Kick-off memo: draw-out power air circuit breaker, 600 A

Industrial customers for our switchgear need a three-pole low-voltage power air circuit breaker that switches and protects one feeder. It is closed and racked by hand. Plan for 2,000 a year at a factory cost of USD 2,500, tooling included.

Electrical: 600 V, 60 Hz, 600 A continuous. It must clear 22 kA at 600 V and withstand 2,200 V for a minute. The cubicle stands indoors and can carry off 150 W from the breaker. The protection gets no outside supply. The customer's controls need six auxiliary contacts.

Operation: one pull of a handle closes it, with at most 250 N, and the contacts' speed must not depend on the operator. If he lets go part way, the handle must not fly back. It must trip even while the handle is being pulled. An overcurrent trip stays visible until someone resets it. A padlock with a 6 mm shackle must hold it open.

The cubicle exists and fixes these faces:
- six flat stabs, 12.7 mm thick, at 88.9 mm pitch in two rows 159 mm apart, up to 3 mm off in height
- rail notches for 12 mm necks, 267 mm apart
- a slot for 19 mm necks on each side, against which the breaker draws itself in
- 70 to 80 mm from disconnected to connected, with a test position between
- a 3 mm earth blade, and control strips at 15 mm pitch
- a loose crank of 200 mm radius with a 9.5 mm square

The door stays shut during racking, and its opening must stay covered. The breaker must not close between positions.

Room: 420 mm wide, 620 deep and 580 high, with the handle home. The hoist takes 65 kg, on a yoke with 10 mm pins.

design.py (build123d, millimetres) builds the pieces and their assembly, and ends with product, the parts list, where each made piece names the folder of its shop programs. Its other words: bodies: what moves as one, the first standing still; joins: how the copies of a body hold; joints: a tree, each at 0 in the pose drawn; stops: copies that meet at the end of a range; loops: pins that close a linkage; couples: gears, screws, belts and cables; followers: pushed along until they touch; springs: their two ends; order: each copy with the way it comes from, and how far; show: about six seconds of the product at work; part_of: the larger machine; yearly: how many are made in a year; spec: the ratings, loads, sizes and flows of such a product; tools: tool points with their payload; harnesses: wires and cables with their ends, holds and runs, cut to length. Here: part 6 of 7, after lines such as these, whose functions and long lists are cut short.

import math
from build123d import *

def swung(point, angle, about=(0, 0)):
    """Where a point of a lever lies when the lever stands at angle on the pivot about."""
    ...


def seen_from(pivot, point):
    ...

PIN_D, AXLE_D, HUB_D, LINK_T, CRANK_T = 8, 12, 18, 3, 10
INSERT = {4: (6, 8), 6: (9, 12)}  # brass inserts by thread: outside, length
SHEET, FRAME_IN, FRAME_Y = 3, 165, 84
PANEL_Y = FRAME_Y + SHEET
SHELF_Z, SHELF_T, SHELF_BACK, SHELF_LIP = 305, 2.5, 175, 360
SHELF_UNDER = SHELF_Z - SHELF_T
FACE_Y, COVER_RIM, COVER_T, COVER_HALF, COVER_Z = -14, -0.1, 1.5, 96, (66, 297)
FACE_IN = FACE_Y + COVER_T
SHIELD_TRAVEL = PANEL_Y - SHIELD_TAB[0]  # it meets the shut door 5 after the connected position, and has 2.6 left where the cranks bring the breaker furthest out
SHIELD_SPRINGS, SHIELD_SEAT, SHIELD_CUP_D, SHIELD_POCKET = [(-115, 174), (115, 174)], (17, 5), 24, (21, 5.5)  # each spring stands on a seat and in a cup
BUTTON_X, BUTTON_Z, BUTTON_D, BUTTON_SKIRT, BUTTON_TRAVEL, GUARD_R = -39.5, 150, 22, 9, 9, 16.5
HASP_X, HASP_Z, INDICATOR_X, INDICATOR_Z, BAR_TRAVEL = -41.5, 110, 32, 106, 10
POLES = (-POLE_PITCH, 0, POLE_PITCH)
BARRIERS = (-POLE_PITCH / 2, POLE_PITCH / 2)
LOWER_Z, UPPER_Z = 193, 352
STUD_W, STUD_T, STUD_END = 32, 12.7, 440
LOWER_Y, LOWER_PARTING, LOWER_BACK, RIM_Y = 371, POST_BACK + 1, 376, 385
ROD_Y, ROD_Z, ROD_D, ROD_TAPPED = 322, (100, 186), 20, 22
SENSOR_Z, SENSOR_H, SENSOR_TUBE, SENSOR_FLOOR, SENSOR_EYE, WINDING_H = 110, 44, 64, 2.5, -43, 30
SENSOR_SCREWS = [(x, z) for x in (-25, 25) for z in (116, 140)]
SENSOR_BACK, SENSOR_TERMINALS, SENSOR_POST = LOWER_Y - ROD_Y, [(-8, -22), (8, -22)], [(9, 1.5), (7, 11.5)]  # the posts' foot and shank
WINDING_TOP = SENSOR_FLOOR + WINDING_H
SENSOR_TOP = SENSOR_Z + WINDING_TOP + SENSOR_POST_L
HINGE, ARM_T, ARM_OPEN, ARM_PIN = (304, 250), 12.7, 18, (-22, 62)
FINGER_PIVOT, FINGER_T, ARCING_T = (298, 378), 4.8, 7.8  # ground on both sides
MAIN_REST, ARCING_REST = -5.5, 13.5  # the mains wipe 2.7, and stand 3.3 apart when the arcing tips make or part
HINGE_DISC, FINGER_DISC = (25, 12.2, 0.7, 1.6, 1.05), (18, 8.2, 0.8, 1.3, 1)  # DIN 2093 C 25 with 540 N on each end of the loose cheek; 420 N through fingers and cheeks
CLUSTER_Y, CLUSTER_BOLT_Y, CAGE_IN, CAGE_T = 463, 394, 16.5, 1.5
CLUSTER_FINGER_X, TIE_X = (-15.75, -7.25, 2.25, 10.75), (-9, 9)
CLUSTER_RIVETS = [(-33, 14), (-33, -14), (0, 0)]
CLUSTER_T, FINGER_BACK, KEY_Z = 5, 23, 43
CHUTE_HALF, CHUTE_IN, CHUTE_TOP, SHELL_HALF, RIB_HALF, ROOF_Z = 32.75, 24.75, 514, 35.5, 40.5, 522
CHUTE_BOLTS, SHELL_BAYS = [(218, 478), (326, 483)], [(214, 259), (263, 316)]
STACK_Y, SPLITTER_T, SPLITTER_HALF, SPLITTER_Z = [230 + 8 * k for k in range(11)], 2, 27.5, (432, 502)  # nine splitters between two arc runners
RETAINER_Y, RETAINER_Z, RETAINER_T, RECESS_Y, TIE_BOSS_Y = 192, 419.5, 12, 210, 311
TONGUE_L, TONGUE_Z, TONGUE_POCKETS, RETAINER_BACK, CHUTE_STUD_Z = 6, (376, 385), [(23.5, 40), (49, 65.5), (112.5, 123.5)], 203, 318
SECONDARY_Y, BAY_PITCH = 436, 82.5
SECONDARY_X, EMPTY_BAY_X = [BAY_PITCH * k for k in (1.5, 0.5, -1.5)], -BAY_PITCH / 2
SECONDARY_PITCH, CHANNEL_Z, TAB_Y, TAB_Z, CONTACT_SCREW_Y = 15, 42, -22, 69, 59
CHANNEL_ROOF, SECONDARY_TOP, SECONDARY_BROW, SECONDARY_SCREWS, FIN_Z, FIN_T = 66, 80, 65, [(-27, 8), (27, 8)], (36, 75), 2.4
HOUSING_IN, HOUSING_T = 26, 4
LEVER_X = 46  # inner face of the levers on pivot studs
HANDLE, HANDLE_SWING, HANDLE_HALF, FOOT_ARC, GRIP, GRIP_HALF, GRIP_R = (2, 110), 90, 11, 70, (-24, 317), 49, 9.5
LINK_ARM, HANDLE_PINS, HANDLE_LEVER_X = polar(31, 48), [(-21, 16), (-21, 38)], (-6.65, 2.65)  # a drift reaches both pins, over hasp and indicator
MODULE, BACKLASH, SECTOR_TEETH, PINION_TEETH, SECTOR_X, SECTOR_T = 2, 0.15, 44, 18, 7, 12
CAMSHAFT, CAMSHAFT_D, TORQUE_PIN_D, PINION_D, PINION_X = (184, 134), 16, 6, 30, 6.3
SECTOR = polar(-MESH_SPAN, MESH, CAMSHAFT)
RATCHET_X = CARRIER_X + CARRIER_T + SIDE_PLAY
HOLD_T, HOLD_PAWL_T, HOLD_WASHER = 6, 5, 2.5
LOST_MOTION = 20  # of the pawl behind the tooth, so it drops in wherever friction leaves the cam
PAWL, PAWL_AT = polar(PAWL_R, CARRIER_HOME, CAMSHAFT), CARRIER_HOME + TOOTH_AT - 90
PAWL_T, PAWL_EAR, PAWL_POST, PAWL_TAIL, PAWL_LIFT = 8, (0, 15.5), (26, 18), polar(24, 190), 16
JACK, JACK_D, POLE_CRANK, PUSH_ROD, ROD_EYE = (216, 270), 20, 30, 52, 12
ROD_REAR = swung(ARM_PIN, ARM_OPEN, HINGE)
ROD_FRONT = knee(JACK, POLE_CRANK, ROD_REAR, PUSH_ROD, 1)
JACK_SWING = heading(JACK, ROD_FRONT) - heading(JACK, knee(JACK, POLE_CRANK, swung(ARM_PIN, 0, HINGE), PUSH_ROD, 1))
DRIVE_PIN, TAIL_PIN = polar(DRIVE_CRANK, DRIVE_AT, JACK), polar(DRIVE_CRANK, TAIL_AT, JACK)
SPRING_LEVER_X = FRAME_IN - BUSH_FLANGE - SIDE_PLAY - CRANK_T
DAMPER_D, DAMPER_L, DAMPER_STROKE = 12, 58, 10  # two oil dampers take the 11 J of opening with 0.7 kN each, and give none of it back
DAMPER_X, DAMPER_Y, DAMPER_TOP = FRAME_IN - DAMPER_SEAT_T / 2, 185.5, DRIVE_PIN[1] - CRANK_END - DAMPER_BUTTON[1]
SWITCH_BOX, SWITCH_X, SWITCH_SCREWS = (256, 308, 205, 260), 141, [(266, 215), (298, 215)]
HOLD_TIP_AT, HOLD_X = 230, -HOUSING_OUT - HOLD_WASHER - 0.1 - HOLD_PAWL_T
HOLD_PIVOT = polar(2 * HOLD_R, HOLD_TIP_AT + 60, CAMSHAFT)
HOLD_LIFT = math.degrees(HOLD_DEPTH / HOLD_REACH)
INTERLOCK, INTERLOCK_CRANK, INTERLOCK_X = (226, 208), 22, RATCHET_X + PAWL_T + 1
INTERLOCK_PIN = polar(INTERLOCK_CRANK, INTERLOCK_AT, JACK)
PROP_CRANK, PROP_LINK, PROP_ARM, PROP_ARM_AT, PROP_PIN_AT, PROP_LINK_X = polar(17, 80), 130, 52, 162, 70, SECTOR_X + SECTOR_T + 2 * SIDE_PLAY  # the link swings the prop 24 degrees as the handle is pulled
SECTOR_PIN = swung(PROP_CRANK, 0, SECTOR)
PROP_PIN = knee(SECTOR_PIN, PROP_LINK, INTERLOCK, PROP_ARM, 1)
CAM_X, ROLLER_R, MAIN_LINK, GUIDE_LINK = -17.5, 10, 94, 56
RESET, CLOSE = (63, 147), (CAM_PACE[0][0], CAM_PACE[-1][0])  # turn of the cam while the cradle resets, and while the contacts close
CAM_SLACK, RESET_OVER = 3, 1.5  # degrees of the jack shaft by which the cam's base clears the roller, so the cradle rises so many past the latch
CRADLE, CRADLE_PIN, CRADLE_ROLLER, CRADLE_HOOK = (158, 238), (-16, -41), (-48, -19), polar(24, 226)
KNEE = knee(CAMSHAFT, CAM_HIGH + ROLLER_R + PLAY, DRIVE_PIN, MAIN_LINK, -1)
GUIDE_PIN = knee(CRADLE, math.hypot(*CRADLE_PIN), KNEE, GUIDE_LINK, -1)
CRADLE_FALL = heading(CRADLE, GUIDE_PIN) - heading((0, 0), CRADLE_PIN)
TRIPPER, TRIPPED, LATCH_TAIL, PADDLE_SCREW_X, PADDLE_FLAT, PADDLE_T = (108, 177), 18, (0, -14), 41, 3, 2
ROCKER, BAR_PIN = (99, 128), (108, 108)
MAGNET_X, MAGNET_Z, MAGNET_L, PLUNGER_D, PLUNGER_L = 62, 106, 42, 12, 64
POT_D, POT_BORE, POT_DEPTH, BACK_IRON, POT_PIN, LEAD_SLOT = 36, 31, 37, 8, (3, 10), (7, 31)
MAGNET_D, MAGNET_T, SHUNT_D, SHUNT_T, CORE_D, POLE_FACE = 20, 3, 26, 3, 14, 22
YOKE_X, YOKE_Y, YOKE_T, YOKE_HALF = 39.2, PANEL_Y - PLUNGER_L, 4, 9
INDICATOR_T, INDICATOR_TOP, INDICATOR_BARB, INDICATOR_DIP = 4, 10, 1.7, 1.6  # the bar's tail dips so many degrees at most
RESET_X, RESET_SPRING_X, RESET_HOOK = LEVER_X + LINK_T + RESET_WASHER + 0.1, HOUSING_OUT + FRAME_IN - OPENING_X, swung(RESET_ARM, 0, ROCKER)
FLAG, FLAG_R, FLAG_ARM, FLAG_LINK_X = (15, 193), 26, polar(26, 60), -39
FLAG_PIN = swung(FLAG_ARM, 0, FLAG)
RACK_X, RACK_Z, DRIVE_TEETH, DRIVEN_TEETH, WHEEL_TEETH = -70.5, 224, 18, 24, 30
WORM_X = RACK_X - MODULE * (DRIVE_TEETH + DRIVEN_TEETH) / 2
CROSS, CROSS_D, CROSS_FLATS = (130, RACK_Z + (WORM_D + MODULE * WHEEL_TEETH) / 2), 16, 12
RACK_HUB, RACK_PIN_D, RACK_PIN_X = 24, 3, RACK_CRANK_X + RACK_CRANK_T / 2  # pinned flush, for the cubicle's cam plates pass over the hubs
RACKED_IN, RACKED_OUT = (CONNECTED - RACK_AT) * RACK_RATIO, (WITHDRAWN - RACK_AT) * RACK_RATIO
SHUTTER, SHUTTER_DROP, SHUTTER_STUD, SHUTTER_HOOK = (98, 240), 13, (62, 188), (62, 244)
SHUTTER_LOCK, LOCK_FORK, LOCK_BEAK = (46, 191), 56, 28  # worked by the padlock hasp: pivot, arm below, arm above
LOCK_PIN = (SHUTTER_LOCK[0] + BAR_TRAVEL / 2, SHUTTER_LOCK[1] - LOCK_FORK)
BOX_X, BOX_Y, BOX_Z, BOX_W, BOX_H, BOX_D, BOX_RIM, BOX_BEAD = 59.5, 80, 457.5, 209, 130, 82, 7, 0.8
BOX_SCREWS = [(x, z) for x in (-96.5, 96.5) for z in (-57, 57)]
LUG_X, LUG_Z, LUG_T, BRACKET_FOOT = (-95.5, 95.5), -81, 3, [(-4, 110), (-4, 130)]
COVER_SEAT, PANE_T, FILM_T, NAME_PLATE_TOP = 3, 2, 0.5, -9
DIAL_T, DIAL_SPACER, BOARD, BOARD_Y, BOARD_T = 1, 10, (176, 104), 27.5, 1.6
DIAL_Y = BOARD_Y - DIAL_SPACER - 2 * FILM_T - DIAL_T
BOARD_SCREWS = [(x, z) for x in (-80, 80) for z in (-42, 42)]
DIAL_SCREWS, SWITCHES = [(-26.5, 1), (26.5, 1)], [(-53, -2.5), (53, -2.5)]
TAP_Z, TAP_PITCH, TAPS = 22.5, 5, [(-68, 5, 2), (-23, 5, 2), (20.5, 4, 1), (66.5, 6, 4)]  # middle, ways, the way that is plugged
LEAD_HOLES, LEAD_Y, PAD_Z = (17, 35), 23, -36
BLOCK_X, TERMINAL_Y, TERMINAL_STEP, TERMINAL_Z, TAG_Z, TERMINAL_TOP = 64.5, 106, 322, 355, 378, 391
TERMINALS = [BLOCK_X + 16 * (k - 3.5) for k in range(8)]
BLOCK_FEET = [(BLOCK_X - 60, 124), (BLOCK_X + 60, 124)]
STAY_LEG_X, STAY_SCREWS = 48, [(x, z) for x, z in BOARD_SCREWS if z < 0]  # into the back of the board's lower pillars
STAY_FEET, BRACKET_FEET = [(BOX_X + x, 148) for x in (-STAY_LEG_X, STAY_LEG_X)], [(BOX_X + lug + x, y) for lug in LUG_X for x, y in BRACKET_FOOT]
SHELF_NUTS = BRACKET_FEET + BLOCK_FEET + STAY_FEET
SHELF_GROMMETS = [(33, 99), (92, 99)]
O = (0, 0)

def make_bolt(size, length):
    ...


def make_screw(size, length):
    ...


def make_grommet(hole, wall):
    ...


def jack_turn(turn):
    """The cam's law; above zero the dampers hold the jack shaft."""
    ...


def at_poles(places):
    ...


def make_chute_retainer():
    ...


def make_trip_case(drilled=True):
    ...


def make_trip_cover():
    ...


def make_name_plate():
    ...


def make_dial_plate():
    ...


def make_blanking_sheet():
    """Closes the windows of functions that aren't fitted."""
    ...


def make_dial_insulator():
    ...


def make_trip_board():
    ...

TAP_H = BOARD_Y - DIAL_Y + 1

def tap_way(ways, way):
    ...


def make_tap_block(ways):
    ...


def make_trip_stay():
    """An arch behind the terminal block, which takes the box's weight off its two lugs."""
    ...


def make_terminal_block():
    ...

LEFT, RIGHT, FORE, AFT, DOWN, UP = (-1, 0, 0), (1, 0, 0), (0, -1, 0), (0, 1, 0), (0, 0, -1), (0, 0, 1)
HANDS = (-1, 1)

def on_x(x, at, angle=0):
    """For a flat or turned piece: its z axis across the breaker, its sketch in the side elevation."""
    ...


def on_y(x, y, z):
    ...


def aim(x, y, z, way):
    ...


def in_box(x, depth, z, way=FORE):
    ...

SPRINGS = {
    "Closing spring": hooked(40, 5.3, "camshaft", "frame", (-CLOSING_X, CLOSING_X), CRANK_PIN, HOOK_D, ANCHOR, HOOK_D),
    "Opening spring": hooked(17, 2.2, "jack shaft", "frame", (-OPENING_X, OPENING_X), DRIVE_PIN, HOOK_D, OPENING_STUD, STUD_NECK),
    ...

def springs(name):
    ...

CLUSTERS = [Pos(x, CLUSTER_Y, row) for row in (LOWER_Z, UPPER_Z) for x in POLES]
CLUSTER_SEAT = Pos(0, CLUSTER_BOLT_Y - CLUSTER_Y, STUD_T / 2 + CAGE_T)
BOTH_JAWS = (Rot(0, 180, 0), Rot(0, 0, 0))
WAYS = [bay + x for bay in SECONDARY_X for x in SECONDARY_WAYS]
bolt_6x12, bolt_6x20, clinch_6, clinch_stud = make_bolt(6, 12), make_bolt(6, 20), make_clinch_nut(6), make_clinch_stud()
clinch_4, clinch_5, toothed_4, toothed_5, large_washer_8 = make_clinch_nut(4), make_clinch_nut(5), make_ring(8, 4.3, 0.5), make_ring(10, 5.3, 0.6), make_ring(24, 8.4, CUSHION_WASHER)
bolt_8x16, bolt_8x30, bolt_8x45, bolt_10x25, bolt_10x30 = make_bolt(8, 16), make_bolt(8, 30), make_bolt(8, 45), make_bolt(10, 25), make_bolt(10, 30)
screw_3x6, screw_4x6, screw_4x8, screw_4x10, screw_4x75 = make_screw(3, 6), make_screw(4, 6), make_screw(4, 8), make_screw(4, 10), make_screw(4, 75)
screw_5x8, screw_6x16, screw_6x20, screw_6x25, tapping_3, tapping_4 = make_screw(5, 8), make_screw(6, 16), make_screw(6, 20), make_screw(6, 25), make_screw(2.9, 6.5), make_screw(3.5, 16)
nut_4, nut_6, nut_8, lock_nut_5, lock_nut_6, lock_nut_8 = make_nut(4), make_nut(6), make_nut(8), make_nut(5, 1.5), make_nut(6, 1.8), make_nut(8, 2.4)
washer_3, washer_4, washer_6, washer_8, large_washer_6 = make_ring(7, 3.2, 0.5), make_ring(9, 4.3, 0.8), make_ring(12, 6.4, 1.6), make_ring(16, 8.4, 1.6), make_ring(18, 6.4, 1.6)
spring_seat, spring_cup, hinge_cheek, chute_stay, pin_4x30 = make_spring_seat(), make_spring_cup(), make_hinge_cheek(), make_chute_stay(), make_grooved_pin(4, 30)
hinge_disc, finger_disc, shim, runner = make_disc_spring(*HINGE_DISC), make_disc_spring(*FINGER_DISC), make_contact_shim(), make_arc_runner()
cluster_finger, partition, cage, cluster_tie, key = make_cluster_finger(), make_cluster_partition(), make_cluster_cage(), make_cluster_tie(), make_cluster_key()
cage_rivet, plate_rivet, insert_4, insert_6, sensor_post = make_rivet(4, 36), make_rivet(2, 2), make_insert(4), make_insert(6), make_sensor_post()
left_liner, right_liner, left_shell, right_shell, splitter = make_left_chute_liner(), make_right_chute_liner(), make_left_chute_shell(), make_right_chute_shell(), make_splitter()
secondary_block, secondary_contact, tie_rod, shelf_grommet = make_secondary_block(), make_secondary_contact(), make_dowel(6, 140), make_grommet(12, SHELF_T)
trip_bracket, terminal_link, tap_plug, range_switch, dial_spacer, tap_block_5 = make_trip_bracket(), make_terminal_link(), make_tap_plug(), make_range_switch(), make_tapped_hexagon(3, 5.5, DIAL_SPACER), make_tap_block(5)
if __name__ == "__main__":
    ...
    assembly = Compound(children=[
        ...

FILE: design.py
        *[Pos(x, ROD_Y + y, SENSOR_Z + WINDING_TOP) * sensor_post for x, y in at_poles(SENSOR_TERMINALS)],  # Sensor post
        *[Pos(x, ROD_Y + y, SENSOR_TOP + 1) * screw_4x8 for x, y in at_poles(SENSOR_TERMINALS)],  # Sensor terminal
        *[aim(x, LOWER_BACK, z, AFT) * tapping_4 for x, z in at_poles(SENSOR_SCREWS)],  # Sensor screw

        *[cluster * cage for cluster in CLUSTERS],  # Cluster cage
        *[cluster * jaw * on_x(x, O) * cluster_finger for cluster in CLUSTERS for jaw in BOTH_JAWS for x in CLUSTER_FINGER_X],  # Cluster finger
        *[cluster * on_x(0, O) * partition for cluster in CLUSTERS],  # Cluster partition
        *[cluster * Pos(x, 0, 0) * cluster_tie for cluster in CLUSTERS for x in TIE_X],  # Cluster tie
        *[cluster * Pos(x, 0, 0) * jaw * Pos(0, 0, KEY_Z) * key for cluster in CLUSTERS for x in TIE_X for jaw in BOTH_JAWS],  # Cluster key
        *[cluster * on_x(CAGE_IN + CAGE_T, at) * cage_rivet for cluster in CLUSTERS for at in CLUSTER_RIVETS],  # Cluster rivet
        *[cluster * CLUSTER_SEAT * washer_8 for cluster in CLUSTERS],  # Cluster washer
        *[cluster * CLUSTER_SEAT * Pos(0, 0, 1.6) * bolt_8x16 for cluster in CLUSTERS[:3]],  # Lower cluster bolt
        *[cluster * CLUSTER_SEAT * Pos(0, 0, 1.6) * bolt_8x30 for cluster in CLUSTERS[3:]],  # Upper cluster bolt
        *[aim(x, CLUSTER_BOLT_Y, UPPER_Z - STUD_T / 2 - SHEET, DOWN) * lock_nut_8 for x in POLES],  # Cluster nut
        *springs("Cluster spring"),  # Cluster spring

        *[Pos(x, 0, 0) * left_liner for x in POLES],  # Left chute liner
        *[Pos(x, 0, 0) * right_liner for x in POLES],  # Right chute liner
        *[Pos(x, 0, 0) * left_shell for x in POLES],  # Left chute shell
        *[Pos(x, 0, 0) * right_shell for x in POLES],  # Right chute shell
        *[aim(x, y + SPLITTER_T, SPLITTER_Z[0], FORE) * splitter for x in POLES for y in STACK_Y[1:-1]],  # Splitter
        *[Pos(x, y + SPLITTER_T / 2, SPLITTER_Z[0]) * Rot(0, 0, turn) * runner for x in POLES for y, turn in ((STACK_Y[0], 0), (STACK_Y[-1], 180))],  # Arc runner
        *[aim(x - SHELL_HALF, *at, LEFT) * screw_4x75 for x in POLES for at in CHUTE_BOLTS],  # Chute screw
        *[aim(x + SHELL_HALF, *at, RIGHT) * washer_4 for x in POLES for at in CHUTE_BOLTS],  # Chute washer
        *[aim(x + SHELL_HALF + 0.8, *at, RIGHT) * nut_4 for x in POLES for at in CHUTE_BOLTS],  # Chute nut
        Pos(0, 0, RETAINER_Z) * make_chute_retainer(),  # Chute retainer-1
        *[on_y(x, RETAINER_Y - 8, RETAINER_Z) * tie_rod for x in BARRIERS],  # Tie rod
        *[aim(x, RETAINER_Y, RETAINER_Z, FORE) * lock_nut_6 for x in BARRIERS],  # Retainer nut
        *[Pos(x, 0, 0) * chute_stay for x in BARRIERS],  # Chute stay
        *[on_y(x, SHELF_BACK - SHELF_T, CHUTE_STUD_Z) * clinch_stud for x in BARRIERS],  # Shelf stud
        *[on_y(x, SHELF_BACK + SHEET, CHUTE_STUD_Z) * nut_6 for x in BARRIERS],  # Shelf nut

        *[Pos(x, SECONDARY_Y, 0) * secondary_block for x in SECONDARY_X],  # Secondary block
        *[Pos(bay + x, SECONDARY_Y + y, SECONDARY_TOP + SHEET) * make_screw(3.5, 13) for bay in SECONDARY_X for x, y in SECONDARY_SCREWS],  # Secondary screw
        *[Pos(x, SECONDARY_Y, 0) * secondary_contact for x in WAYS],  # Secondary contact
        *[Pos(x, SECONDARY_Y + CONTACT_SCREW_Y, CHANNEL_Z + 0.8) * tapping_3 for x in WAYS],  # Contact screw

        *[Pos(BOX_X + x, 0, 0) * trip_bracket for x in LUG_X],  # Trip bracket
        *[Pos(x, y, SHELF_Z + SHEET) * screw_5x8 for x, y in BRACKET_FEET],  # Bracket screw
        *[aim(x, y, SHELF_UNDER, DOWN) * clinch_5 for x, y in SHELF_NUTS],  # Deck nut
        Pos(BOX_X, 0, 0) * make_trip_stay(),  # Trip stay-1
        *[Pos(x, y, SHELF_Z + SHEET) * make_bolt(5, 10) for x, y in STAY_FEET],  # Stay bolt
        *[in_box(x, BOX_D + SHEET, z, AFT) * make_screw(4, 12) for x, z in STAY_SCREWS],  # Stay screw
        Pos(BOX_X, BOX_Y, BOX_Z) * make_trip_case(),  # Trip case-1
        *[in_box(x, BOX_RIM - SHEET, LUG_Z) * screw_6x16 for x in LUG_X],  # Lug screw
        *[in_box(x, BOX_RIM + LUG_T, LUG_Z, AFT) * lock_nut_6 for x in LUG_X],  # Lug nut
        *[in_box(x, LEAD_Y, 2.2 - BOX_H / 2, UP) * make_grommet(8, 3.5) for x in LEAD_HOLES],  # Lead grommet
        in_box(0, COVER_SEAT, 0) * make_trip_cover(),  # Trip cover-1
        in_box(0, COVER_SEAT - PANE_T, 0) * make_name_plate(),  # Name plate-1
        *[in_box(x, COVER_SEAT - PANE_T - FILM_T * (z < NAME_PLATE_TOP), z) * screw_4x10 for x, z in BOX_SCREWS],  # Cover screw
        in_box(0, DIAL_Y + DIAL_T, 0) * make_dial_plate(),  # Dial plate-1
        in_box(0, DIAL_Y + DIAL_T + FILM_T, 0) * make_blanking_sheet(),  # Blanking sheet-1
        in_box(0, BOARD_Y - DIAL_SPACER, 0) * make_dial_insulator(),  # Dial insulator-1
        in_box(0, BOARD_Y + BOARD_T, 0) * make_trip_board(),  # Trip board-1
        *[in_box(x, BOARD_Y, z) * screw_3x6 for x, z in BOARD_SCREWS],  # Board screw
        *[in_box(x, BOARD_Y, z) * dial_spacer for x, z in DIAL_SCREWS],  # Dial spacer
        *[in_box(x, DIAL_Y, z) * washer_3 for x, z in DIAL_SCREWS],  # Dial washer
        *[in_box(x, depth, z, way) * screw_3x6 for depth, way in ((BOARD_Y + BOARD_T, AFT), (DIAL_Y - 0.5, FORE)) for x, z in DIAL_SCREWS],  # Dial screw
        *[in_box(x, BOARD_Y, TAP_Z) * tap_block_5 for x, _, _ in TAPS[:2]],  # Five-way tap block
        in_box(TAPS[2][0], BOARD_Y, TAP_Z) * make_tap_block(4),  # Four-way tap block-1
        in_box(TAPS[3][0], BOARD_Y, TAP_Z) * make_tap_block(6),  # Six-way tap block-1
        *[in_box(x + tap_way(ways, way), BOARD_Y - TAP_H, TAP_Z) * tap_plug for x, ways, way in TAPS],  # Tap plug
        *[in_box(x, BOARD_Y, z) * range_switch for x, z in SWITCHES],  # Range switch
        make_terminal_block(),  # Terminal block-1

        *[Pos(x, y, SHELF_Z + 5) * make_screw(5, 10) for x, y in BLOCK_FEET],  # Terminal block screw
        *[on_y(x, TERMINAL_Y, TERMINAL_Z) * insert_4 for x in TERMINALS],  # Terminal insert
        *[aim(x, TERMINAL_Y, TERMINAL_Z, FORE) * terminal_link for x in TERMINALS],  # Terminal link
        *[aim(x, TERMINAL_Y - 1, TERMINAL_Z, FORE) * screw_4x8 for x in TERMINALS],  # Terminal screw
        *[Pos(x, y, SHELF_UNDER) * shelf_grommet for x, y in SHELF_GROMMETS],  # Shelf grommet
    ])


# ---------------------------------------------------------------- pieces
def made(material, finish, *names, **more):
    return {name: {"folder": name.lower().replace(" ", "_"), "material": material, "finish": finish, **more} for name in names}


def bought(what, *names, **more):
    return {name: {"bought": what, **more} for name in names}


def grooved_pins(diameter, length, *names, form="ISO 8740"):
    return bought(f"grooved pin {form}, {diameter} x {length}", *names, material="steel", finish="steel", grams=round(diameter**2 * length / 162, 1))


def disc_springs(sizes, name, kind, material, finish):
    outside, bore, thickness, free, fitted = sizes
    return bought(f"disc spring {kind}, {bore} x {outside} x {thickness}, free height {free}, pressed to {fitted}", name,
                  material=material, finish=finish, grams=round((outside**2 - bore**2) * thickness / 158, 1))


def thread(size, pitch, start, end, male=False):
    return {"male": male, "d": size, "pitch": pitch, "from": start, "to": end}


def inserts(size, name):
    outside, length = INSERT[size]
    return bought(f"knurled press-in insert for thermosets, M{size} x {length}", name, material="brass", finish="brass", grams=round((outside**2 - size**2) * length / 150, 1),
                  threads=[thread(size, {4: 0.7, 6: 1}[size], [0, 0, 0], [0, 0, length])])


RED, BLACK, YELLOW_ZINC, SILVERED = "#d81f40 plastic", "#3b3b3e paint", "#8f8c62 steel", "#c4b892 steel"
NECKED = "with neck DIN 1469 C"
AUXILIARY = "auxiliary switch, plunger type, 3 NO + 3 NC, 250 V 10 A"
DAMPER = "hydraulic shock absorber M12 x 1, self-compensating, with end stop, stroke 10, 9 J"
PIECES = {
    **made("mild steel S235", "zinc steel", "Bottom pan", "Secondary panel", "Guard bar", "Key plate", "Left housing plate", "Right housing plate",
           "Racking bracket", "Padlock hasp", "Trip indicator", "Flag link", "Rocker", "Trip paddle", "Latch yoke", "Index disc", "Shutter lock", "Trip stay", "Buffer seat", "Damper seat", "Chute stay"),
    **made("mild steel S235", BLACK, "Spring seat"),
    **made("mild steel S235", "blackened steel", "Front panel"),
    **made("mild steel S235", "#aeae96 steel", "Left side plate", "Right side plate", "Left post", "Right post"),
    **made("mild steel S235", YELLOW_ZINC, "Trip bracket", "Stud bracket"),
    **made("structural steel S355", "zinc steel", "Jack shaft", "Pole crank", "Drive crank", "Spring lever", "Interlock crank", "Handle lever", "Handle link", "Main link", "Guide link",
           "Cradle plate", "Pawl carrier", "Pawl lifter", "Racking crank", "Prop link", "Prop arm", "Snail", "Snail hub", "Reset lever"),
    **made("structural steel S355", "blackened steel", "Pinion housing"),
    **made("wear steel 450 HB", "blackened steel", "Spring crank", "Holding ratchet", "Holding pawl", "Buffer cap", "Limit dog", "Limit arm"),
    **made("alloy steel 42CrMo4", "blackened steel", "Stop prop"),
    **made("alloy steel 42CrMo4", "blackened steel", "Anchor rod", "Racking shaft", "Feeler stud"),  # from bar that is sold quenched and tempered
    **made("alloy steel 42CrMo4", "zinc steel", "Cross shaft"),  # likewise
    **made("steel DC01", "zinc steel", "Shelf", "Shutter", "Splitter", "Arc runner"),
    **made("steel DC01", SILVERED, "Cluster cage", "Cluster partition", "Cluster tie", "Cluster key"),
    **made("steel DC01", BLACK, "Left sleeve half", "Right sleeve half", "Shield", "Escutcheon"),
    **made("free-cutting steel 11SMnPb30", "zinc steel", "Spring stud", "Spacer", "Spring anchor", "Pivot stud", "Reset stud", "Spring cup", "Trip rod", "Hub sleeve",
           "Latch casing", "Latch base", "Latch pole", "Latch plunger"),
    **made("cold-heading steel C10C", "zinc steel", "Rail stud"),
    **made("steel C45", "zinc steel", "Axle", "Pawl axle", "Link pin", "Spring pin", "Roller pin", "Tripper bar", "Interlock shaft", "Racking roller"),
    **made("steel C45", "blackened steel", "Drive gear", "Driven gear", "Worm"),
    **made("case-hardening steel 16MnCr5", "blackened steel", "Sector", "Pinion", "Camshaft", "Pawl", "Ratchet", "Closing cam", "Roller", "Trip latch", "Long pin", "Short pin"),
    **made("bronze CuSn12", "bronze", "Jack bush", "Jack saddle", "Shaft bush", "Worm bush"),
    **made("bronze CuAl10", "bronze", "Worm wheel"),
    **made("copper ETP", "silver", "Upper stud", "Lower stud", "Contact block", "Hinge block", "Hinge cheek", "Contact arm", "Contact bridge", "Main finger", "Strap", "Sensor rod"),
    **made("copper ETP", SILVERED, "Cluster finger"),
    **made("copper ETP", "copper", "Earth blade", "Earth jaw"),
    **made("copper CuCr1Zr", "silver", "Arcing contact", "Hinge bushing", "Finger pin"),
    **made("silver contact AgNi", "silver", "Main tip", "Finger tip"),
    **made("tungsten-copper contact", "steel", "Arcing tip"),
    **made("phosphor bronze", "silver", "Secondary contact"),
    **made("brass C260", "#7d7768 steel", "Terminal link"),
    **made("brass C260", "brass", "Contact shim"),
    **made("brass C360", "black paint", "Tap plug"),
    **made("brass C360", "brass", "Sensor post", "Latch spacer"),
    **made("BMC", RED, "Upper moulding", "Lower moulding", "Left chute shell", "Right chute shell", "Push rod"),
    **made("BMC", "#d6d0bf plastic", "Left chute liner", "Right chute liner"),
    **made("BMC", "#2a2a2c plastic", "Secondary block", "Terminal block"),
    **made("BMC", "#7a3a1c plastic", "Sensor case"),
    **made("GPO-3 laminate", "#cf4a3e plastic", "Chute retainer"),
    **made("PC V0", "#4a4a4c plastic", "Button guard", "Latch bobbin"),
    **made("PC V0", "#b5262c plastic", "Trip button"),
    **made("PC V0", "#2f7a45 plastic", "Flag"),
    **made("PC", "clear", "Trip cover"),
    **made("polyester film", "#6cc3e6 plastic", "Blanking sheet"),
    **made("polyester film", "#e6e0cc plastic", "Dial insulator"),
    **made("aluminium A356", "#6e6c68 paint", "Handle"),  # sent out to be heat treated to T6 before it is drilled
    **made("aluminium A380", "#bcbcc0 paint", "Trip case"),
    **made("aluminium 5052-H32", "#c9d1e2 paint", "Dial plate"),
    **made("aluminium 5052-H32", "#aab2c0 paint", "Name plate"),
    **made("aluminium 5052-H32", "#3f9fc4 paint", "Rating plate"),
    **made("FR4", "green plastic", "Trip board"),
    **made("rubber PU", "#c8742a rubber", "Buffer"),
    **made("grain-oriented electrical steel", "steel", "Sensor core"),
    **made("copper winding", "copper", "Sensor winding", "Latch coil"),
    **made("cast epoxy", "#5a2a14 plastic", "Sensor potting"),
    **made("spring steel", "zinc steel", *SPRINGS),
    **bought("ISO7045 M5x30", "Earth bolt"),
    **bought("ISO4017 M5x10", "Stay bolt"),
    **bought("ISO4017 M6x10", "Latch bolt", "Saddle bolt"),
    **bought("ISO4017 M6x12", "Pan bolt", "Housing bolt", "Bracket bolt"),
    **bought("ISO4017 M6x20", "Post bolt", "Moulding bolt"),
    **bought("ISO4017 M8x16", "Lower cluster bolt", "Buffer bolt", "Damper bolt"),
    **bought("ISO4017 M8x30", "Upper cluster bolt"),
    **bought("ISO4017 M8x45", "Hinge bolt"),
    **bought("ISO4017 M10x25", "Upper rod bolt"),
    **bought("ISO4017 M10x30", "Lower rod bolt"),
    **bought("ISO7045 M3x6", "Board screw", "Dial screw", "Harness screw"),
    **bought("ISO7045 M4x6", "Escutcheon screw", finish="blackened steel"),
    **bought("ISO7045 M4x8", "Sensor terminal", "Terminal screw"),
    **bought("ISO7045 M4x10", "Paddle screw", "Yoke screw", "Cover screw", "Switch screw"),
    **bought("ISO7045 M4x12", "Clip screw", "Stay screw"),
    **bought("long pan head screw DIN 7985, M4 x 75", "Chute screw", material="steel", finish="zinc steel", grams=7, threads=[thread(4, 0.7, [0, 0, 0], [0, 0, -75], True)]),
    **bought("ISO7045 M5x8", "Rear screw", "Sleeve screw", "Bracket screw"),
    **bought("ISO7045 M5x10", "Terminal block screw"),
    **bought("ISO7045 M5x14", "Panel screw"),
    **bought("ISO7045 M6x16", "Lug screw", "Stud bracket screw", "Spacer bolt"),
    **bought("ISO7045 M6x20", "Moulding screw", "Strap screw", "Lower stud screw"),
    **bought("ISO7045 M6x25", "Block screw"),
    **bought("TAPPING 2.9x6.5", "Contact screw"),
    **bought("TAPPING 3.5x13", "Secondary screw"),
    **bought("TAPPING 3.5x16", "Sensor screw"),
    **bought("ISO4032 M4", "Chute nut", "Clip nut"),
    **bought("ISO4032 M6", "Shelf nut"),
    **bought("CLINCH M4", "Escutcheon nut"),
    **bought("CLINCH M5", "Rear nut", "Sleeve nut", "Deck nut"),
    **bought("CLINCH M6", "Pan nut", "Moulding nut", "Housing nut"),
    **bought("STUD M6x12", "Shelf stud"),
    **bought("ISO4032 M8", "Stud nut"),
    **bought("ISO4035 M5", "Earth gap nut"),
    **bought("ISO4035 M8", "Reset nut"),
    **bought("thin lock nut M12 x 1, 14 across flats", "Damper nut", material="steel", finish="blackened steel", grams=2, threads=[thread(DAMPER_D, 1, [0, 0, 0], [0, 0, 4])]),
    **bought("ISO7040 M5", "Earth nut", "Panel nut"),
    **bought("ISO7040 M6", "Prop nut", "Lug nut", "Post nut", "Retainer nut"),
    **bought("ISO7040 M8", "Hinge nut", "Cluster nut", "Worm nut"),
    **bought("ISO7089 M3", "Dial washer"),
    **bought("ISO7089 M4", "Chute washer"),
    **bought("ISO7089 M5", "Earth washer"),
    **bought("ISO7089 M6", "Moulding washer", "Prop washer"),
    **bought("ISO7089 M8", "Cluster washer", "Hinge washer", "Reset washer"),
    **bought("ISO7089 M12", "Pawl washer"),
    **bought("large washer ISO 7093, 6.4 x 18 x 1.6", "Block washer", material="steel", finish="zinc steel", grams=3),
    **bought("large washer ISO 7093, 8.4 x 24 x 2", "Cushion washer", "Worm washer", material="steel", finish="zinc steel", grams=6),
    **bought("elastomer die spring ISO 10069-1, PUR 90 Shore A, 20 x 8.5 x 32", "Prop cushion", material="rubber PU", finish="#c8742a rubber", grams=10),
    **bought("conical spring washer DIN 6796, 6.4 x 14 x 1.5", "Strap washer", "Base washer", "Stud bracket washer", "Block cone washer", "Lower stud washer", material="spring steel", finish="zinc steel", grams=1.4),
    **bought("conical spring washer DIN 6796, 10.5 x 23 x 2.5", "Rod washer", material="spring steel", finish="zinc steel", grams=6),
    **bought("serrated lock washer DIN 6798 A, 4.3 x 8 x 0.5", "Escutcheon washer", material="spring steel", finish="blackened steel", grams=0.2),  # they earth the painted sheets
    **bought("serrated lock washer DIN 6798 A, 5.3 x 10 x 0.6", "Sleeve washer", material="spring steel", finish="zinc steel", grams=0.3),
    **disc_springs(HINGE_DISC, "Hinge disc spring", "DIN 2093 C 25", "spring steel", "blackened steel"),
    **disc_springs(FINGER_DISC, "Finger disc spring", "of silvered beryllium copper", "beryllium copper", "silver"),
    **grooved_pins(*POT_PIN, "Casing pin"),
    **grooved_pins(RACK_PIN_D, RACK_HUB, "Crank pin"),
    **grooved_pins(4, 12, "Hasp pin", "Blocking pin", "Index pin"),
    **grooved_pins(4, 18, "Handle pin", "Lifter pin"),
    **grooved_pins(4, 20, "Tripper pin", "Interlock pin", "Gear pin", "Dog pin"),
    **grooved_pins(4, 25, "Yoke pin"),
    **grooved_pins(4, 30, "Limit pin", "Snail pin"),
    **grooved_pins(5, 12, "Cradle stop"),
    **grooved_pins(5, 30, "Latch stop", "Cross shaft pin"),
    **grooved_pins(TORQUE_PIN_D, 30, "Camshaft pin", "Wheel pin"),
    **grooved_pins(8, 16, "Ratchet pin"),
    **grooved_pins(8, 20, "Fork pin"),
    **grooved_pins(4, 10, "Shutter pin", "Indicator pin", form=NECKED),
    **grooved_pins(4, 12, "Carrier pin", "Holding pawl pin", form=NECKED),
    **grooved_pins(4, 16, "Indicator spring pin", form=NECKED),
    **grooved_pins(5, 16, "Handle spring pin", "Reset pin", form=NECKED),
    **grooved_pins(5, 20, "Holding spring pin", "Handle link pin", form=NECKED),
    **grooved_pins(5, 25, "Latch pin", form=NECKED),
    **grooved_pins(5, 30, "Cradle pin", "Shutter spring pin", form=NECKED),
    **bought("DIN6799 6", "Rod clip", "Long pin clip", "Short pin clip", "Link pin clip", "Finger pin clip", "Stud clip", "Feeler clip"),
    **bought("DIN6799 9", "Axle clip"),
    **bought("DIN6799 12", "Anchor clip"),
    **bought("drawn cup needle bearing HK 1612, 16 x 22 x 12", "Camshaft bearing", material="bearing steel 100Cr6", finish="steel", grams=12),
    **bought("drawn cup needle bearing HK 3012, 30 x 37 x 12", "Pinion bearing", material="bearing steel 100Cr6", finish="steel", grams=23),
    **bought("drawn cup needle bearing HK 0810, 8 x 12 x 10", "Needle bearing", material="bearing steel 100Cr6", finish="steel", grams=3),
    **bought("wrapped flanged bush ISO 3547, PTFE lined, 12 x 14 x 7", "Tripper bush", material="steel", finish="steel", grams=4),
    **bought("RIVET 2x2", "Plate rivet"),
    **bought("RIVET 4x36", "Cluster rivet", material="brass", finish="nickel"),  # steel would close an iron ring round the stud
    **inserts(4, "Terminal insert"),
    **inserts(6, "Base insert"),
    **bought(f"MAGNET {MAGNET_D}x{MAGNET_T}", "Latch magnet"),
    **bought("glass-fibre threaded rod M6 x 140", "Tie rod", material="pultruded GRP", finish="#8a3a2c plastic", grams=7, threads=[thread(6, 1, [0, 0, 0], [0, 0, 140], True)]),
    **bought("hexagon spacer M3 x 10, tapped through", "Dial spacer", material="brass", finish="nickel", grams=2, threads=[thread(3, 0.5, [0, 0, 0], [0, 0, 10])]),
    **bought("nylon P-clip 8 x 10", "Cable clip", material="PA6", finish="white plastic", grams=1),
    **bought("nylon P-clip 11 x 10", "Panel clip", material="PA6", finish="white plastic", grams=1),
    **bought("nylon P-clip 13 x 10", "Side clip", material="PA6", finish="white plastic", grams=1),
    **bought("rubber grommet 9 x 12 for sheet 2.5", "Shelf grommet", material="rubber", finish="black rubber", grams=1),
    **bought("rubber grommet 9 x 12 for sheet 3", "Panel grommet", material="rubber", finish="black rubber", grams=1),
    **bought("rubber grommet 6 x 8 for a wall of 3.5", "Lead grommet", material="rubber", finish="black rubber", grams=1),
    **bought("board strip of split sockets 4-way, pitch 5", "Four-way tap block", material="PBT-GF30", finish="#b8344a plastic", grams=3),
    **bought("board strip of split sockets 5-way, pitch 5", "Five-way tap block", material="PBT-GF30", finish="#b8344a plastic", grams=4),
    **bought("board strip of split sockets 6-way, pitch 5", "Six-way tap block", material="PBT-GF30", finish="#b8344a plastic", grams=5),
    **bought("board toggle switch 12 x 12, on-on, 50 V 0.5 A", "Range switch", material="PBT-GF30", finish="#55565c plastic", grams=3),
    **bought(AUXILIARY, "Auxiliary switch", material="bakelite", finish="black plastic", grams=130, threads=[thread(4, 0.7, [FRAME_IN, *at], [FRAME_IN - 9, *at]) for at in SWITCH_SCREWS]),
    **bought(AUXILIARY, "Switch plunger", material="steel", finish="zinc steel", grams=12),
    **bought(DAMPER, "Damper", material="steel", finish="blackened steel", grams=36, threads=[thread(DAMPER_D, 1, [0, 0, 0], [0, 0, -DAMPER_L], True)]),
    **bought(DAMPER, "Damper rod", material="steel", finish="steel", grams=3),
}


def copies(name, *numbers):
    return [f"{name}-{number}" for number in numbers]


def run(name, count, batch=1):
    """The copies of one pole, cluster or block, or all of them."""
    return copies(name, *range((batch - 1) * count + 1, batch * count + 1))


# ---------------------------------------------------------------- what moves
PHASES = (1, 2, 3)
BODIES = {
    "frame": ["Bottom pan-1"],
    "handle": ["Handle-1", *run("Handle pin", 2), *run("Handle lever", 2), "Hub sleeve-1", "Link pin-1", "Link pin clip-1"],
    "handle link": ["Handle link-1", "Handle link pin-1"],
    "sector": ["Sector-1", "Hub sleeve-2", "Feeler stud-1", "Feeler clip-1", "Short pin-2", "Short pin clip-2"],
    "pawl carrier": ["Pinion-1", *run("Camshaft bearing", 2), "Pawl carrier-1", "Carrier pin-1", "Link pin-2", "Link pin clip-2"],
    "pawl": ["Pawl-1"],
    "camshaft": ["Camshaft-1", "Closing cam-1", "Ratchet-1", "Spring crank-1", "Holding ratchet-1", "Ratchet pin-1", *run("Camshaft pin", 3), *run("Spring pin", 2),
                 "Snail-1", "Snail hub-1", "Snail pin-1"],
    "holding pawl": ["Holding pawl-1", "Holding pawl pin-1"],  # it also slides up to 5.2 mm as its buffer gives
    "cradle": ["Hub sleeve-3", *run("Cradle plate", 2), "Cradle pin-1", "Roller-2", "Needle bearing-2", "Short pin-1", "Short pin clip-1"],
    "guide links": [*run("Guide link", 2), "Roller-1", "Needle bearing-1", *run("Long pin", 2), *run("Long pin clip", 2)],
    "main links": [*run("Main link", 2), "Short pin-3", "Short pin clip-3"],
    "jack shaft": ["Jack shaft-1", *run("Pole crank", 3), *run("Drive crank", 2), *run("Spring lever", 2), *copies("Spring pin", 3, 4), "Link pin-4", "Link pin clip-4",
                   "Interlock crank-1", "Fork pin-1"],
    # The prop slides up to 18 mm in its shaft as the cushions give
    "prop": ["Interlock shaft-1", "Stop prop-1", *run("Cushion washer", 2), *run("Prop cushion", 2), "Prop washer-1", "Prop nut-1", "Prop arm-1", "Interlock pin-1", *copies("Axle clip", 4, 5, 6),
             "Short pin-4", "Short pin clip-4"],
    "prop link": ["Prop link-1"],
    "pawl lifter": ["Pawl lifter-1", "Lifter pin-1"],
    **{f"damper {k}": [f"Damper rod-{k}"] for k in (1, 2)},
    **{f"push rod {k}": [f"Push rod-{k}", *copies("Long pin", k + 2, k + 5), *copies("Long pin clip", k + 2, k + 5)] for k in PHASES},
    **{f"arm {k}": [f"Contact arm-{k}", f"Contact bridge-{k}", f"Main tip-{k}", f"Arcing tip-{k + 3}"] for k in PHASES},
    **{f"main fingers {k}": run("Main finger", 4, k) + run("Finger tip", 4, k) for k in PHASES},  # each finger rocks by itself
    **{f"arcing contact {k}": [f"Arcing contact-{k}", f"Arcing tip-{k}"] for k in PHASES},
    "flag link": ["Flag link-1", "Blocking pin-1"],
    "flag": ["Flag-1", "Link pin-3", "Link pin clip-3"],
    "switch plunger": ["Switch plunger-1"],
    "tripper bar": ["Tripper bar-1", "Trip latch-1", "Tripper pin-1", "Latch pin-1", *run("Trip paddle", 2), *run("Paddle screw", 2)],
    "button": ["Trip button-1", "Trip rod-1", *run("Rod clip", 2)],
    "hasp": ["Padlock hasp-1", *run("Hasp pin", 2)],
    "hasp rocker": ["Rocker-1"],
    "shutter lock": ["Shutter lock-1"],
    "plunger": ["Latch plunger-1", "Latch yoke-1", "Yoke screw-1", "Yoke pin-1"],
    "plunger rocker": ["Rocker-2"],
    "reset lever": ["Reset lever-1", "Reset pin-1"],
    "indicator": ["Trip indicator-1", "Indicator pin-1"],
    "shield": ["Shield-1", *run("Spring seat", 2)],
    "racking shaft": ["Racking shaft-1", "Drive gear-1", "Gear pin-1", "Limit dog-1", "Dog pin-1"],
    "worm": ["Worm-1", "Driven gear-1", "Gear pin-2", "Worm washer-1", "Worm nut-1"],
    "racking cranks": ["Cross shaft-1", "Worm wheel-1", "Wheel pin-1", "Limit arm-1", "Limit pin-1", "Index disc-1", "Cross shaft pin-1",
                       *[c for name in ("Racking crank", "Roller pin", "Racking roller", "Crank pin") for c in run(name, 2)]],
    "shutter": ["Shutter-1", "Index pin-1", "Shutter pin-1"],
}


def hinge(body, on, x, at, axis=RIGHT, **more):
    return {"name": body, "type": "hinge", "on": on, "moves": body, "at": [x, *at], "axis": axis, **more}


def slide(body, at, axis, travel, **more):
    return {"name": body, "type": "slide", "on": "frame", "moves": body, "at": at, "axis": axis, "range": [0, travel], **more}


def loop(first, second, x, at, **more):
    return {"between": [first, second], "at": [x, *at], "axis": RIGHT, **more}


IN_SERVICE = {"racking shaft": RACKED_IN, "shutter": SHUTTER_DROP}
GEARING = SECTOR_TEETH / PINION_TEETH
CHARGED, HELD = HANDLE_SWING * GEARING, 150
PULLED = {"handle": HANDLE_SWING, "camshaft": -LOST_MOTION}
TOGGLE_X = CAM_X + CRANK_T / 2
JOINTS = [
    hinge("handle", "frame", 0, HANDLE, range=[0, HANDLE_SWING], holds_by="hand"),
    hinge("handle link", "handle", 0, swung(LINK_ARM, 0, HANDLE)),
    hinge("sector", "frame", 0, SECTOR),
    hinge("pawl carrier", "frame", HOUSING_IN, CAMSHAFT, LEFT),
    hinge("pawl", "pawl carrier", RATCHET_X + PAWL_T / 2, PAWL, range=[0, PAWL_LIFT + 1]),
    hinge("camshaft", "pawl carrier", HOUSING_IN, CAMSHAFT, LEFT, range=[-LOST_MOTION, 360], after={"handle": 35}),  # how far the cam has run ahead of the pawl in one closing; it turns on without end
    hinge("holding pawl", "frame", HOLD_X + HOLD_PAWL_T / 2, HOLD_PIVOT, range=[-0.5, HOLD_LIFT + 1]),
    hinge("cradle", "frame", 0, CRADLE, range=[-CRADLE_FALL - RESET_OVER, 0], after={**PULLED, "jack shaft": 0}),
    hinge("guide links", "cradle", TOGGLE_X, GUIDE_PIN),
    hinge("main links", "guide links", TOGGLE_X, KNEE),
    hinge("jack shaft", "frame", 0, JACK, range=[-JACK_SWING, 0], after={**PULLED, "cradle": -CRADLE_FALL, **IN_SERVICE}),
    *[hinge(f"push rod {k}", "jack shaft", x, ROD_FRONT) for k, x in zip(PHASES, POLES)],
    *[hinge(f"arm {k}", "frame", x, HINGE) for k, x in zip(PHASES, POLES)],
    *[hinge(f"main fingers {k}", "frame", x, FINGER_PIVOT, range=[0, 1 - MAIN_REST]) for k, x in zip(PHASES, POLES)],
    *[hinge(f"arcing contact {k}", "frame", x, FINGER_PIVOT, LEFT, range=[0, ARCING_REST + 1]) for k, x in zip(PHASES, POLES)],
    hinge("prop link", "sector", PROP_LINK_X, SECTOR_PIN),
    hinge("prop", "frame", 0, INTERLOCK),
    hinge("pawl lifter", "prop", RATCHET_X + PAWL_T / 2, INTERLOCK),
    *[slide(f"damper {k}", [hand * DAMPER_X, DAMPER_Y, DAMPER_TOP], UP, DAMPER_STROKE) for k, hand in enumerate(HANDS, 1)],
    hinge("flag link", "jack shaft", FLAG_LINK_X, TAIL_PIN),
    hinge("flag", "frame", -LEVER_X, FLAG),
    slide("switch plunger", [SPRING_LEVER_X + CRANK_T / 2, SWITCH_BOX[0], TAIL_PIN[1]], FORE, 8),
    hinge("tripper bar", "frame", 0, TRIPPER, range=[-TRIPPED, 4]),
    slide("button", [BUTTON_X, FACE_Y, BUTTON_Z], AFT, BUTTON_TRAVEL),
    slide("hasp", [HASP_X, FACE_Y, HASP_Z], FORE, BAR_TRAVEL, after=IN_SERVICE, holds_by="hand"),
    hinge("hasp rocker", "frame", -LEVER_X, ROCKER),
    hinge("shutter lock", "frame", -LEVER_X, SHUTTER_LOCK),
    slide("plunger", [MAGNET_X, YOKE_Y, MAGNET_Z], FORE, BAR_TRAVEL, holds_by=["Latch magnet-1", "Latch pole-1", "Latch plunger-1"]),
    hinge("plunger rocker", "frame", LEVER_X, ROCKER),
    hinge("reset lever", "frame", RESET_X, ROCKER, range=[-33, 1]),
    slide("indicator", [INDICATOR_X + INDICATOR_T / 2, FACE_IN, INDICATOR_Z], FORE, BAR_TRAVEL, type="turn-slide", about=LEFT, range={"slide": [0, BAR_TRAVEL], "turn": [0, INDICATOR_DIP]}),
    slide("shield", [0, 0, SHIELD_SPRINGS[0][1]], AFT, SHIELD_TRAVEL),
    hinge("racking shaft", "frame", RACK_X, (PANEL_Y, RACK_Z), AFT, range=[RACKED_OUT, RACKED_IN]),
    hinge("worm", "frame", WORM_X, (PANEL_Y, RACK_Z), AFT),
    hinge("racking cranks", "frame", 0, CROSS),
    hinge("shutter", "frame", -LEVER_X, SHUTTER, range=[0, SHUTTER_DROP], after={"racking shaft": RACKED_IN}, holds_by=["Index pin-1", "Index disc-1"]),
]
LOOPS = [
    loop("handle link", "sector", 0, swung(LINK_ARM, 0, SECTOR)),
    loop("main links", "jack shaft", TOGGLE_X, DRIVE_PIN),
    *[loop(f"push rod {k}", f"arm {k}", x, ROD_REAR) for k, x in zip(PHASES, POLES)],
    loop("prop link", "prop", PROP_LINK_X, PROP_PIN),
    loop("pawl lifter", "jack shaft", RATCHET_X + PAWL_T / 2, INTERLOCK_PIN, type="slot", along=[0, *seen_from(INTERLOCK, INTERLOCK_PIN)]),
    loop("flag link", "flag", FLAG_LINK_X, FLAG_PIN),
    *[loop(f"{bar} rocker", bar, hand * (LEVER_X + 1.5), BAR_PIN, type="slot", along=[0, *seen_from(ROCKER, BAR_PIN)]) for hand, bar in zip(HANDS, ("hasp", "plunger"))],
    loop("shutter lock", "hasp", -LEVER_X - 1.5, LOCK_PIN, type="slot", along=[0, *seen_from(SHUTTER_LOCK, LOCK_PIN)]),
]
COUPLES = [
    {"follows": "pawl carrier", "drive": "sector", "ratio": GEARING, "between": ["Pinion-1", "Sector-1"]},
    {"follows": "worm", "drive": "racking shaft", "ratio": -DRIVE_TEETH / DRIVEN_TEETH, "between": ["Driven gear-1", "Drive gear-1"]},
    {"follows": "racking cranks", "drive": "worm", "ratio": -1 / WHEEL_TEETH, "between": ["Worm wheel-1", "Worm-1"]},
]
FOLLOWERS = [
    {"joint": "pawl", "between": ["Pawl-1", "Ratchet-1", "Pawl lifter-1"], "toward": -1},
    {"joint": "holding pawl", "between": ["Holding pawl-1", "Holding ratchet-1"], "toward": -1},
    *[{"joint": f"main fingers {k}", "between": [f"Finger tip-{4 * k}", f"Main tip-{k}"], "toward": -1} for k in PHASES],
    *[{"joint": f"arcing contact {k}", "between": [f"Arcing tip-{k}", f"Arcing tip-{k + 3}"], "toward": -1} for k in PHASES],
    {"joint": "switch plunger", "between": ["Switch plunger-1", "Spring lever-2"], "toward": 1},
    *[{"joint": f"damper {k}", "between": [f"Damper rod-{k}", f"Spring lever-{k}"], "toward": 1} for k in (1, 2)],
    {"joint": "reset lever", "between": ["Reset lever-1", "Yoke pin-1", "Lifter pin-1"], "toward": 1},
    {"joint": "indicator.turn", "between": ["Trip indicator-1", "Front panel-1", "Yoke pin-1"], "toward": -1},
    {"joint": "tripper bar", "between": ["Trip paddle-1", "Shutter-1", "Trip rod-1", "Rocker-1"], "toward": -1},  # the magnetic latch's rocker strikes the other paddle likewise
]
STOPS = [{"joint": joint, "at": at, "between": between} for joint, at, *between in [
    ("handle", 0, "Sector-1", "Axle-4"),
    ("handle", HANDLE_SWING, "Sector-1", "Axle-4"),
    ("cradle", -CRADLE_FALL - RESET_OVER, "Cradle plate-1", "Cradle stop-1"),
    ("button", 0, "Rod clip-1", "Front panel-1"),
    ("button", BUTTON_TRAVEL, "Trip rod-1", "Front panel-1"),
    ("hasp", 0, "Padlock hasp-1", "Front panel-1"),
    ("hasp", BAR_TRAVEL, "Padlock hasp-1", "Escutcheon-1"),
    ("plunger", 0, "Latch plunger-1", "Latch pole-1"),
    ("plunger", BAR_TRAVEL, "Latch plunger-1", "Latch casing-1"),
    ("indicator.slide", BAR_TRAVEL, "Trip indicator-1", "Escutcheon-1"),
    ("shield", 0, "Shield-1", "Escutcheon-1"),
    ("shield", SHIELD_TRAVEL, "Shield-1", "Front panel-1"),
    ("racking shaft", RACKED_OUT, "Limit dog-1", "Limit arm-1"),
    ("racking shaft", RACKED_IN, "Limit dog-1", "Limit arm-1"),
]]


def toggle(latched, closed):
    """The toggle's two freedoms, as shares of their swings; the cam sets both through the roller."""
    return {"cradle": -CRADLE_FALL * latched, "jack shaft": -JACK_SWING * closed}


def steady(seconds, move):
    return {"move": move, "seconds": seconds, "steady": True}


SHOW = [
    {"move": {"racking shaft": RACKED_IN}, "seconds": 1.5},  # rack in
    steady(0.15, {"handle": LOST_MOTION / GEARING, "camshaft": -LOST_MOTION, **toggle(0, 0)}),  # the pawl comes up to the tooth
    steady(0.4, {"handle": (LOST_MOTION + RESET[0]) / GEARING, **toggle(0, 0)}),  # charge
    steady(0.55, {"handle": (LOST_MOTION + RESET[1]) / GEARING, **toggle(1, 0)}),
    steady(0.05, {"handle": (LOST_MOTION + HELD) / GEARING, **toggle(1, 0)}),
    *[{"move": {"handle": pull, "camshaft": HELD - pull * GEARING, **toggle(1, 0)}, "seconds": 0.4} for pull in (27, (LOST_MOTION + HELD) / GEARING)],  # the hand lets go: the pawl keeps the charge, and the snail the handle out
    steady(0.3, {"handle": HANDLE_SWING, "shutter": SHUTTER_DROP, **toggle(1 + RESET_OVER / CRADLE_FALL, 0)}),  # the shutter is let drop, and the latch goes under the cradle
    *[steady(0.07, {"handle": HANDLE_SWING, "camshaft": turn - CHARGED, **toggle(1, max(-jack_turn(turn + 4), 0) / JACK_SWING)}) for turn in range(216, 361, 16)],  # the springs close the contacts
    {"move": {"handle": 0, "camshaft": 360, **toggle(1, 1)}, "seconds": 1},  # the pawl runs back round the standing ratchet
    *[{"move": {"handle": pull, "camshaft": 360 - pull * GEARING, **toggle(1, 1)}, "seconds": 0.3} for pull in (25, 0)],  # with the pawl lifted, a second pull is idle
    {"move": {"button": BUTTON_TRAVEL, "plunger": BAR_TRAVEL}, "seconds": 0.4},  # either trips it: the button, or the magnetic latch on an overcurrent
    steady(0.1, {"indicator.slide": BAR_TRAVEL}),
    steady(0.2, {"handle": 0, "plunger": 4, **toggle(0.5, 0.62)}),  # the opening contacts let the reset lever push the plunger home
    steady(0.2, {"handle": 0, "plunger": 0, **toggle(0, 0)}),
    {"move": {"button": 0, "hasp": BAR_TRAVEL}, "seconds": 0.4},  # lock off
    {"move": {"indicator.slide": 0}, "seconds": 0.3},  # it is pushed home by hand
    *[{"move": {"shield": back}, "seconds": 0.4} for back in (SHIELD_TRAVEL, 0)],  # as the shut door presses it back
]

# ---------------------------------------------------------------- joins
# Screws and nuts that have no lock nut or spring washer go in with thread locker.
SIDES = ((1, "Left"), (2, "Right"))
JOINS = [
    *[[a, b, "press"] for a, b in [  # the nuts and studs in sheet are self-clinching
        *[(f"{name}-{k}", f"{hand} side plate-1") for name in ("Jack bush", "Shaft bush") for k, hand in SIDES],
        *[(copy, "Left housing plate-1") for copy in ("Shaft bush-3", "Cradle stop-1", "Latch stop-1", "Shutter spring pin-1", "Holding spring pin-1", "Handle spring pin-1", *run("Pivot stud", 4))],
        *[(copy, f"{hand} side plate-1") for k, hand in SIDES for copy in run("Shelf stud", 2, k)],
        *[(nut, f"{hand} post-1") for k, hand in SIDES for nut in run("Moulding nut", 4, k)], *[(f"{name}-{k}", f"{hand} housing plate-1") for name in ("Housing nut", "Tripper bush") for k, hand in SIDES],
        *[(nut, "Bottom pan-1") for nut in run("Pan nut", 8)], *[(nut, "Shelf-1") for nut in run("Deck nut", 8) + run("Shelf stud", 2, 3)],
        *[(copy, "Front panel-1") for copy in run("Sleeve nut", 4) + run("Spring cup", 2)],
        *zip(run("Rear nut", 6), ["Secondary panel-1"] * 4 + ["Guard bar-1"] * 2),
        *[(nut, f"{hand} sleeve half-1") for k, hand in SIDES for nut in run("Escutcheon nut", 2, k)],
        *zip(run("Needle bearing", 2), run("Roller", 2)), ("Fork pin-1", "Interlock crank-1"), ("Interlock pin-1", "Prop arm-1"), ("Lifter pin-1", "Pawl lifter-1"),
        *[(cup, "Pinion-1") for cup in run("Camshaft bearing", 2)], ("Pinion bearing-1", "Pinion housing-1"), ("Snail pin-1", "Snail hub-1"), ("Handle link pin-1", "Handle link-1"),
        ("Indicator spring pin-1", "Right housing plate-1"), ("Pinion housing-1", "Right housing plate-1"), ("Pawl carrier-1", "Pinion-1"), ("Carrier pin-1", "Pawl carrier-1"),
        *zip(run("Worm bush", 5), ["Front panel-1"] * 2 + ["Racking bracket-1"] * 3),
        *[(copy, "Hub sleeve-1") for copy in run("Handle lever", 2)], *[(copy, "Handle-1") for copy in run("Handle pin", 2)],
        ("Sector-1", "Hub sleeve-2"), ("Feeler stud-1", "Sector-1"), ("Ratchet pin-1", "Spring crank-1"), ("Ratchet pin-1", "Holding ratchet-1"), ("Holding pawl pin-1", "Holding pawl-1"),
        *[(plate, pin) for plate in run("Cradle plate", 2) for pin in ("Hub sleeve-3", "Cradle pin-1")],
        *zip(run("Camshaft pin", 3), ("Closing cam-1", "Spring crank-1", "Ratchet-1")),
        *zip(run("Spring pin", 4), ("Spring crank-1", "Ratchet-1", "Spring lever-1", "Spring lever-2")),
        ("Tripper pin-1", "Trip latch-1"), ("Latch pin-1", "Trip latch-1"), ("Blocking pin-1", "Flag link-1"), ("Index pin-1", "Shutter-1"), ("Shutter pin-1", "Shutter-1"),
        *[(pin, "Padlock hasp-1") for pin in run("Hasp pin", 2)], ("Indicator pin-1", "Trip indicator-1"), ("Yoke pin-1", "Latch yoke-1"), ("Reset pin-1", "Reset lever-1"),
        ("Gear pin-1", "Drive gear-1"), ("Gear pin-2", "Driven gear-1"), ("Dog pin-1", "Limit dog-1"),
        ("Wheel pin-1", "Worm wheel-1"), ("Limit pin-1", "Limit arm-1"), ("Cross shaft pin-1", "Index disc-1"),
        *[(pin, f"Latch {name}-1") for pin in run("Casing pin", 2) for name in ("base", "casing")], *zip(run("Roller pin", 2) + run("Crank pin", 2), 2 * run("Racking crank", 2)),
        *[(insert, "Upper moulding-1") for insert in run("Base insert", 8)], *[(insert, "Terminal block-1") for insert in run("Terminal insert", 8)]]],
    *[[post, f"Sensor {other}-{k}", how] for k in PHASES for post in run("Sensor post", 2, k) for other, how in (("winding", "solder"), ("potting", "glue"))],
    *[[crank, "Jack shaft-1", "weld"] for crank in run("Pole crank", 3) + run("Drive crank", 2) + run("Spring lever", 2) + ["Interlock crank-1"]],  # MIG fillets, in a jig
    *[[f"{hand} post-1", f"{hand} side plate-1", "weld"] for _, hand in SIDES],  # MIG stitches in the front corner carry the contacts' 1.5 kN a side
    ["Snail-1", "Snail hub-1", "weld"],  # TIG, in a jig
    *[[seat, "Shield-1", "weld"] for seat in run("Spring seat", 2)],  # plug welds
    ["Button guard-1", "Escutcheon-1", "snap"],
    ["Trip button-1", "Trip rod-1", "glue"],
    *[[a, b, "glue"] for a, b in (("Buffer-1", "Buffer seat-1"), ("Buffer-2", "Buffer-1"), ("Buffer-2", "Buffer cap-1"))],
    *[[a, b, "solder"] for a, b in [  # silver brazed by induction, one joint at a time
        *zip(run("Finger tip", 12), run("Main finger", 12)), *zip(run("Arcing tip", 6), run("Arcing contact", 3) + run("Contact arm", 3)),
        *zip(run("Main tip", 3), run("Contact bridge", 3)), *zip(run("Contact bridge", 3), run("Contact arm", 3)), *zip(run("Upper stud", 3), run("Contact block", 3))]],
    *[[part, "Trip board-1", "solder"] for part in (*run("Five-way tap block", 2), "Four-way tap block-1", "Six-way tap block-1", *run("Range switch", 2))],  # wave soldered
    *[[plug, block, "press"] for plug, block in zip(run("Tap plug", 4), (*run("Five-way tap block", 2), "Four-way tap block-1", "Six-way tap block-1"))],  # the split socket grips the plug, which pulls out by hand
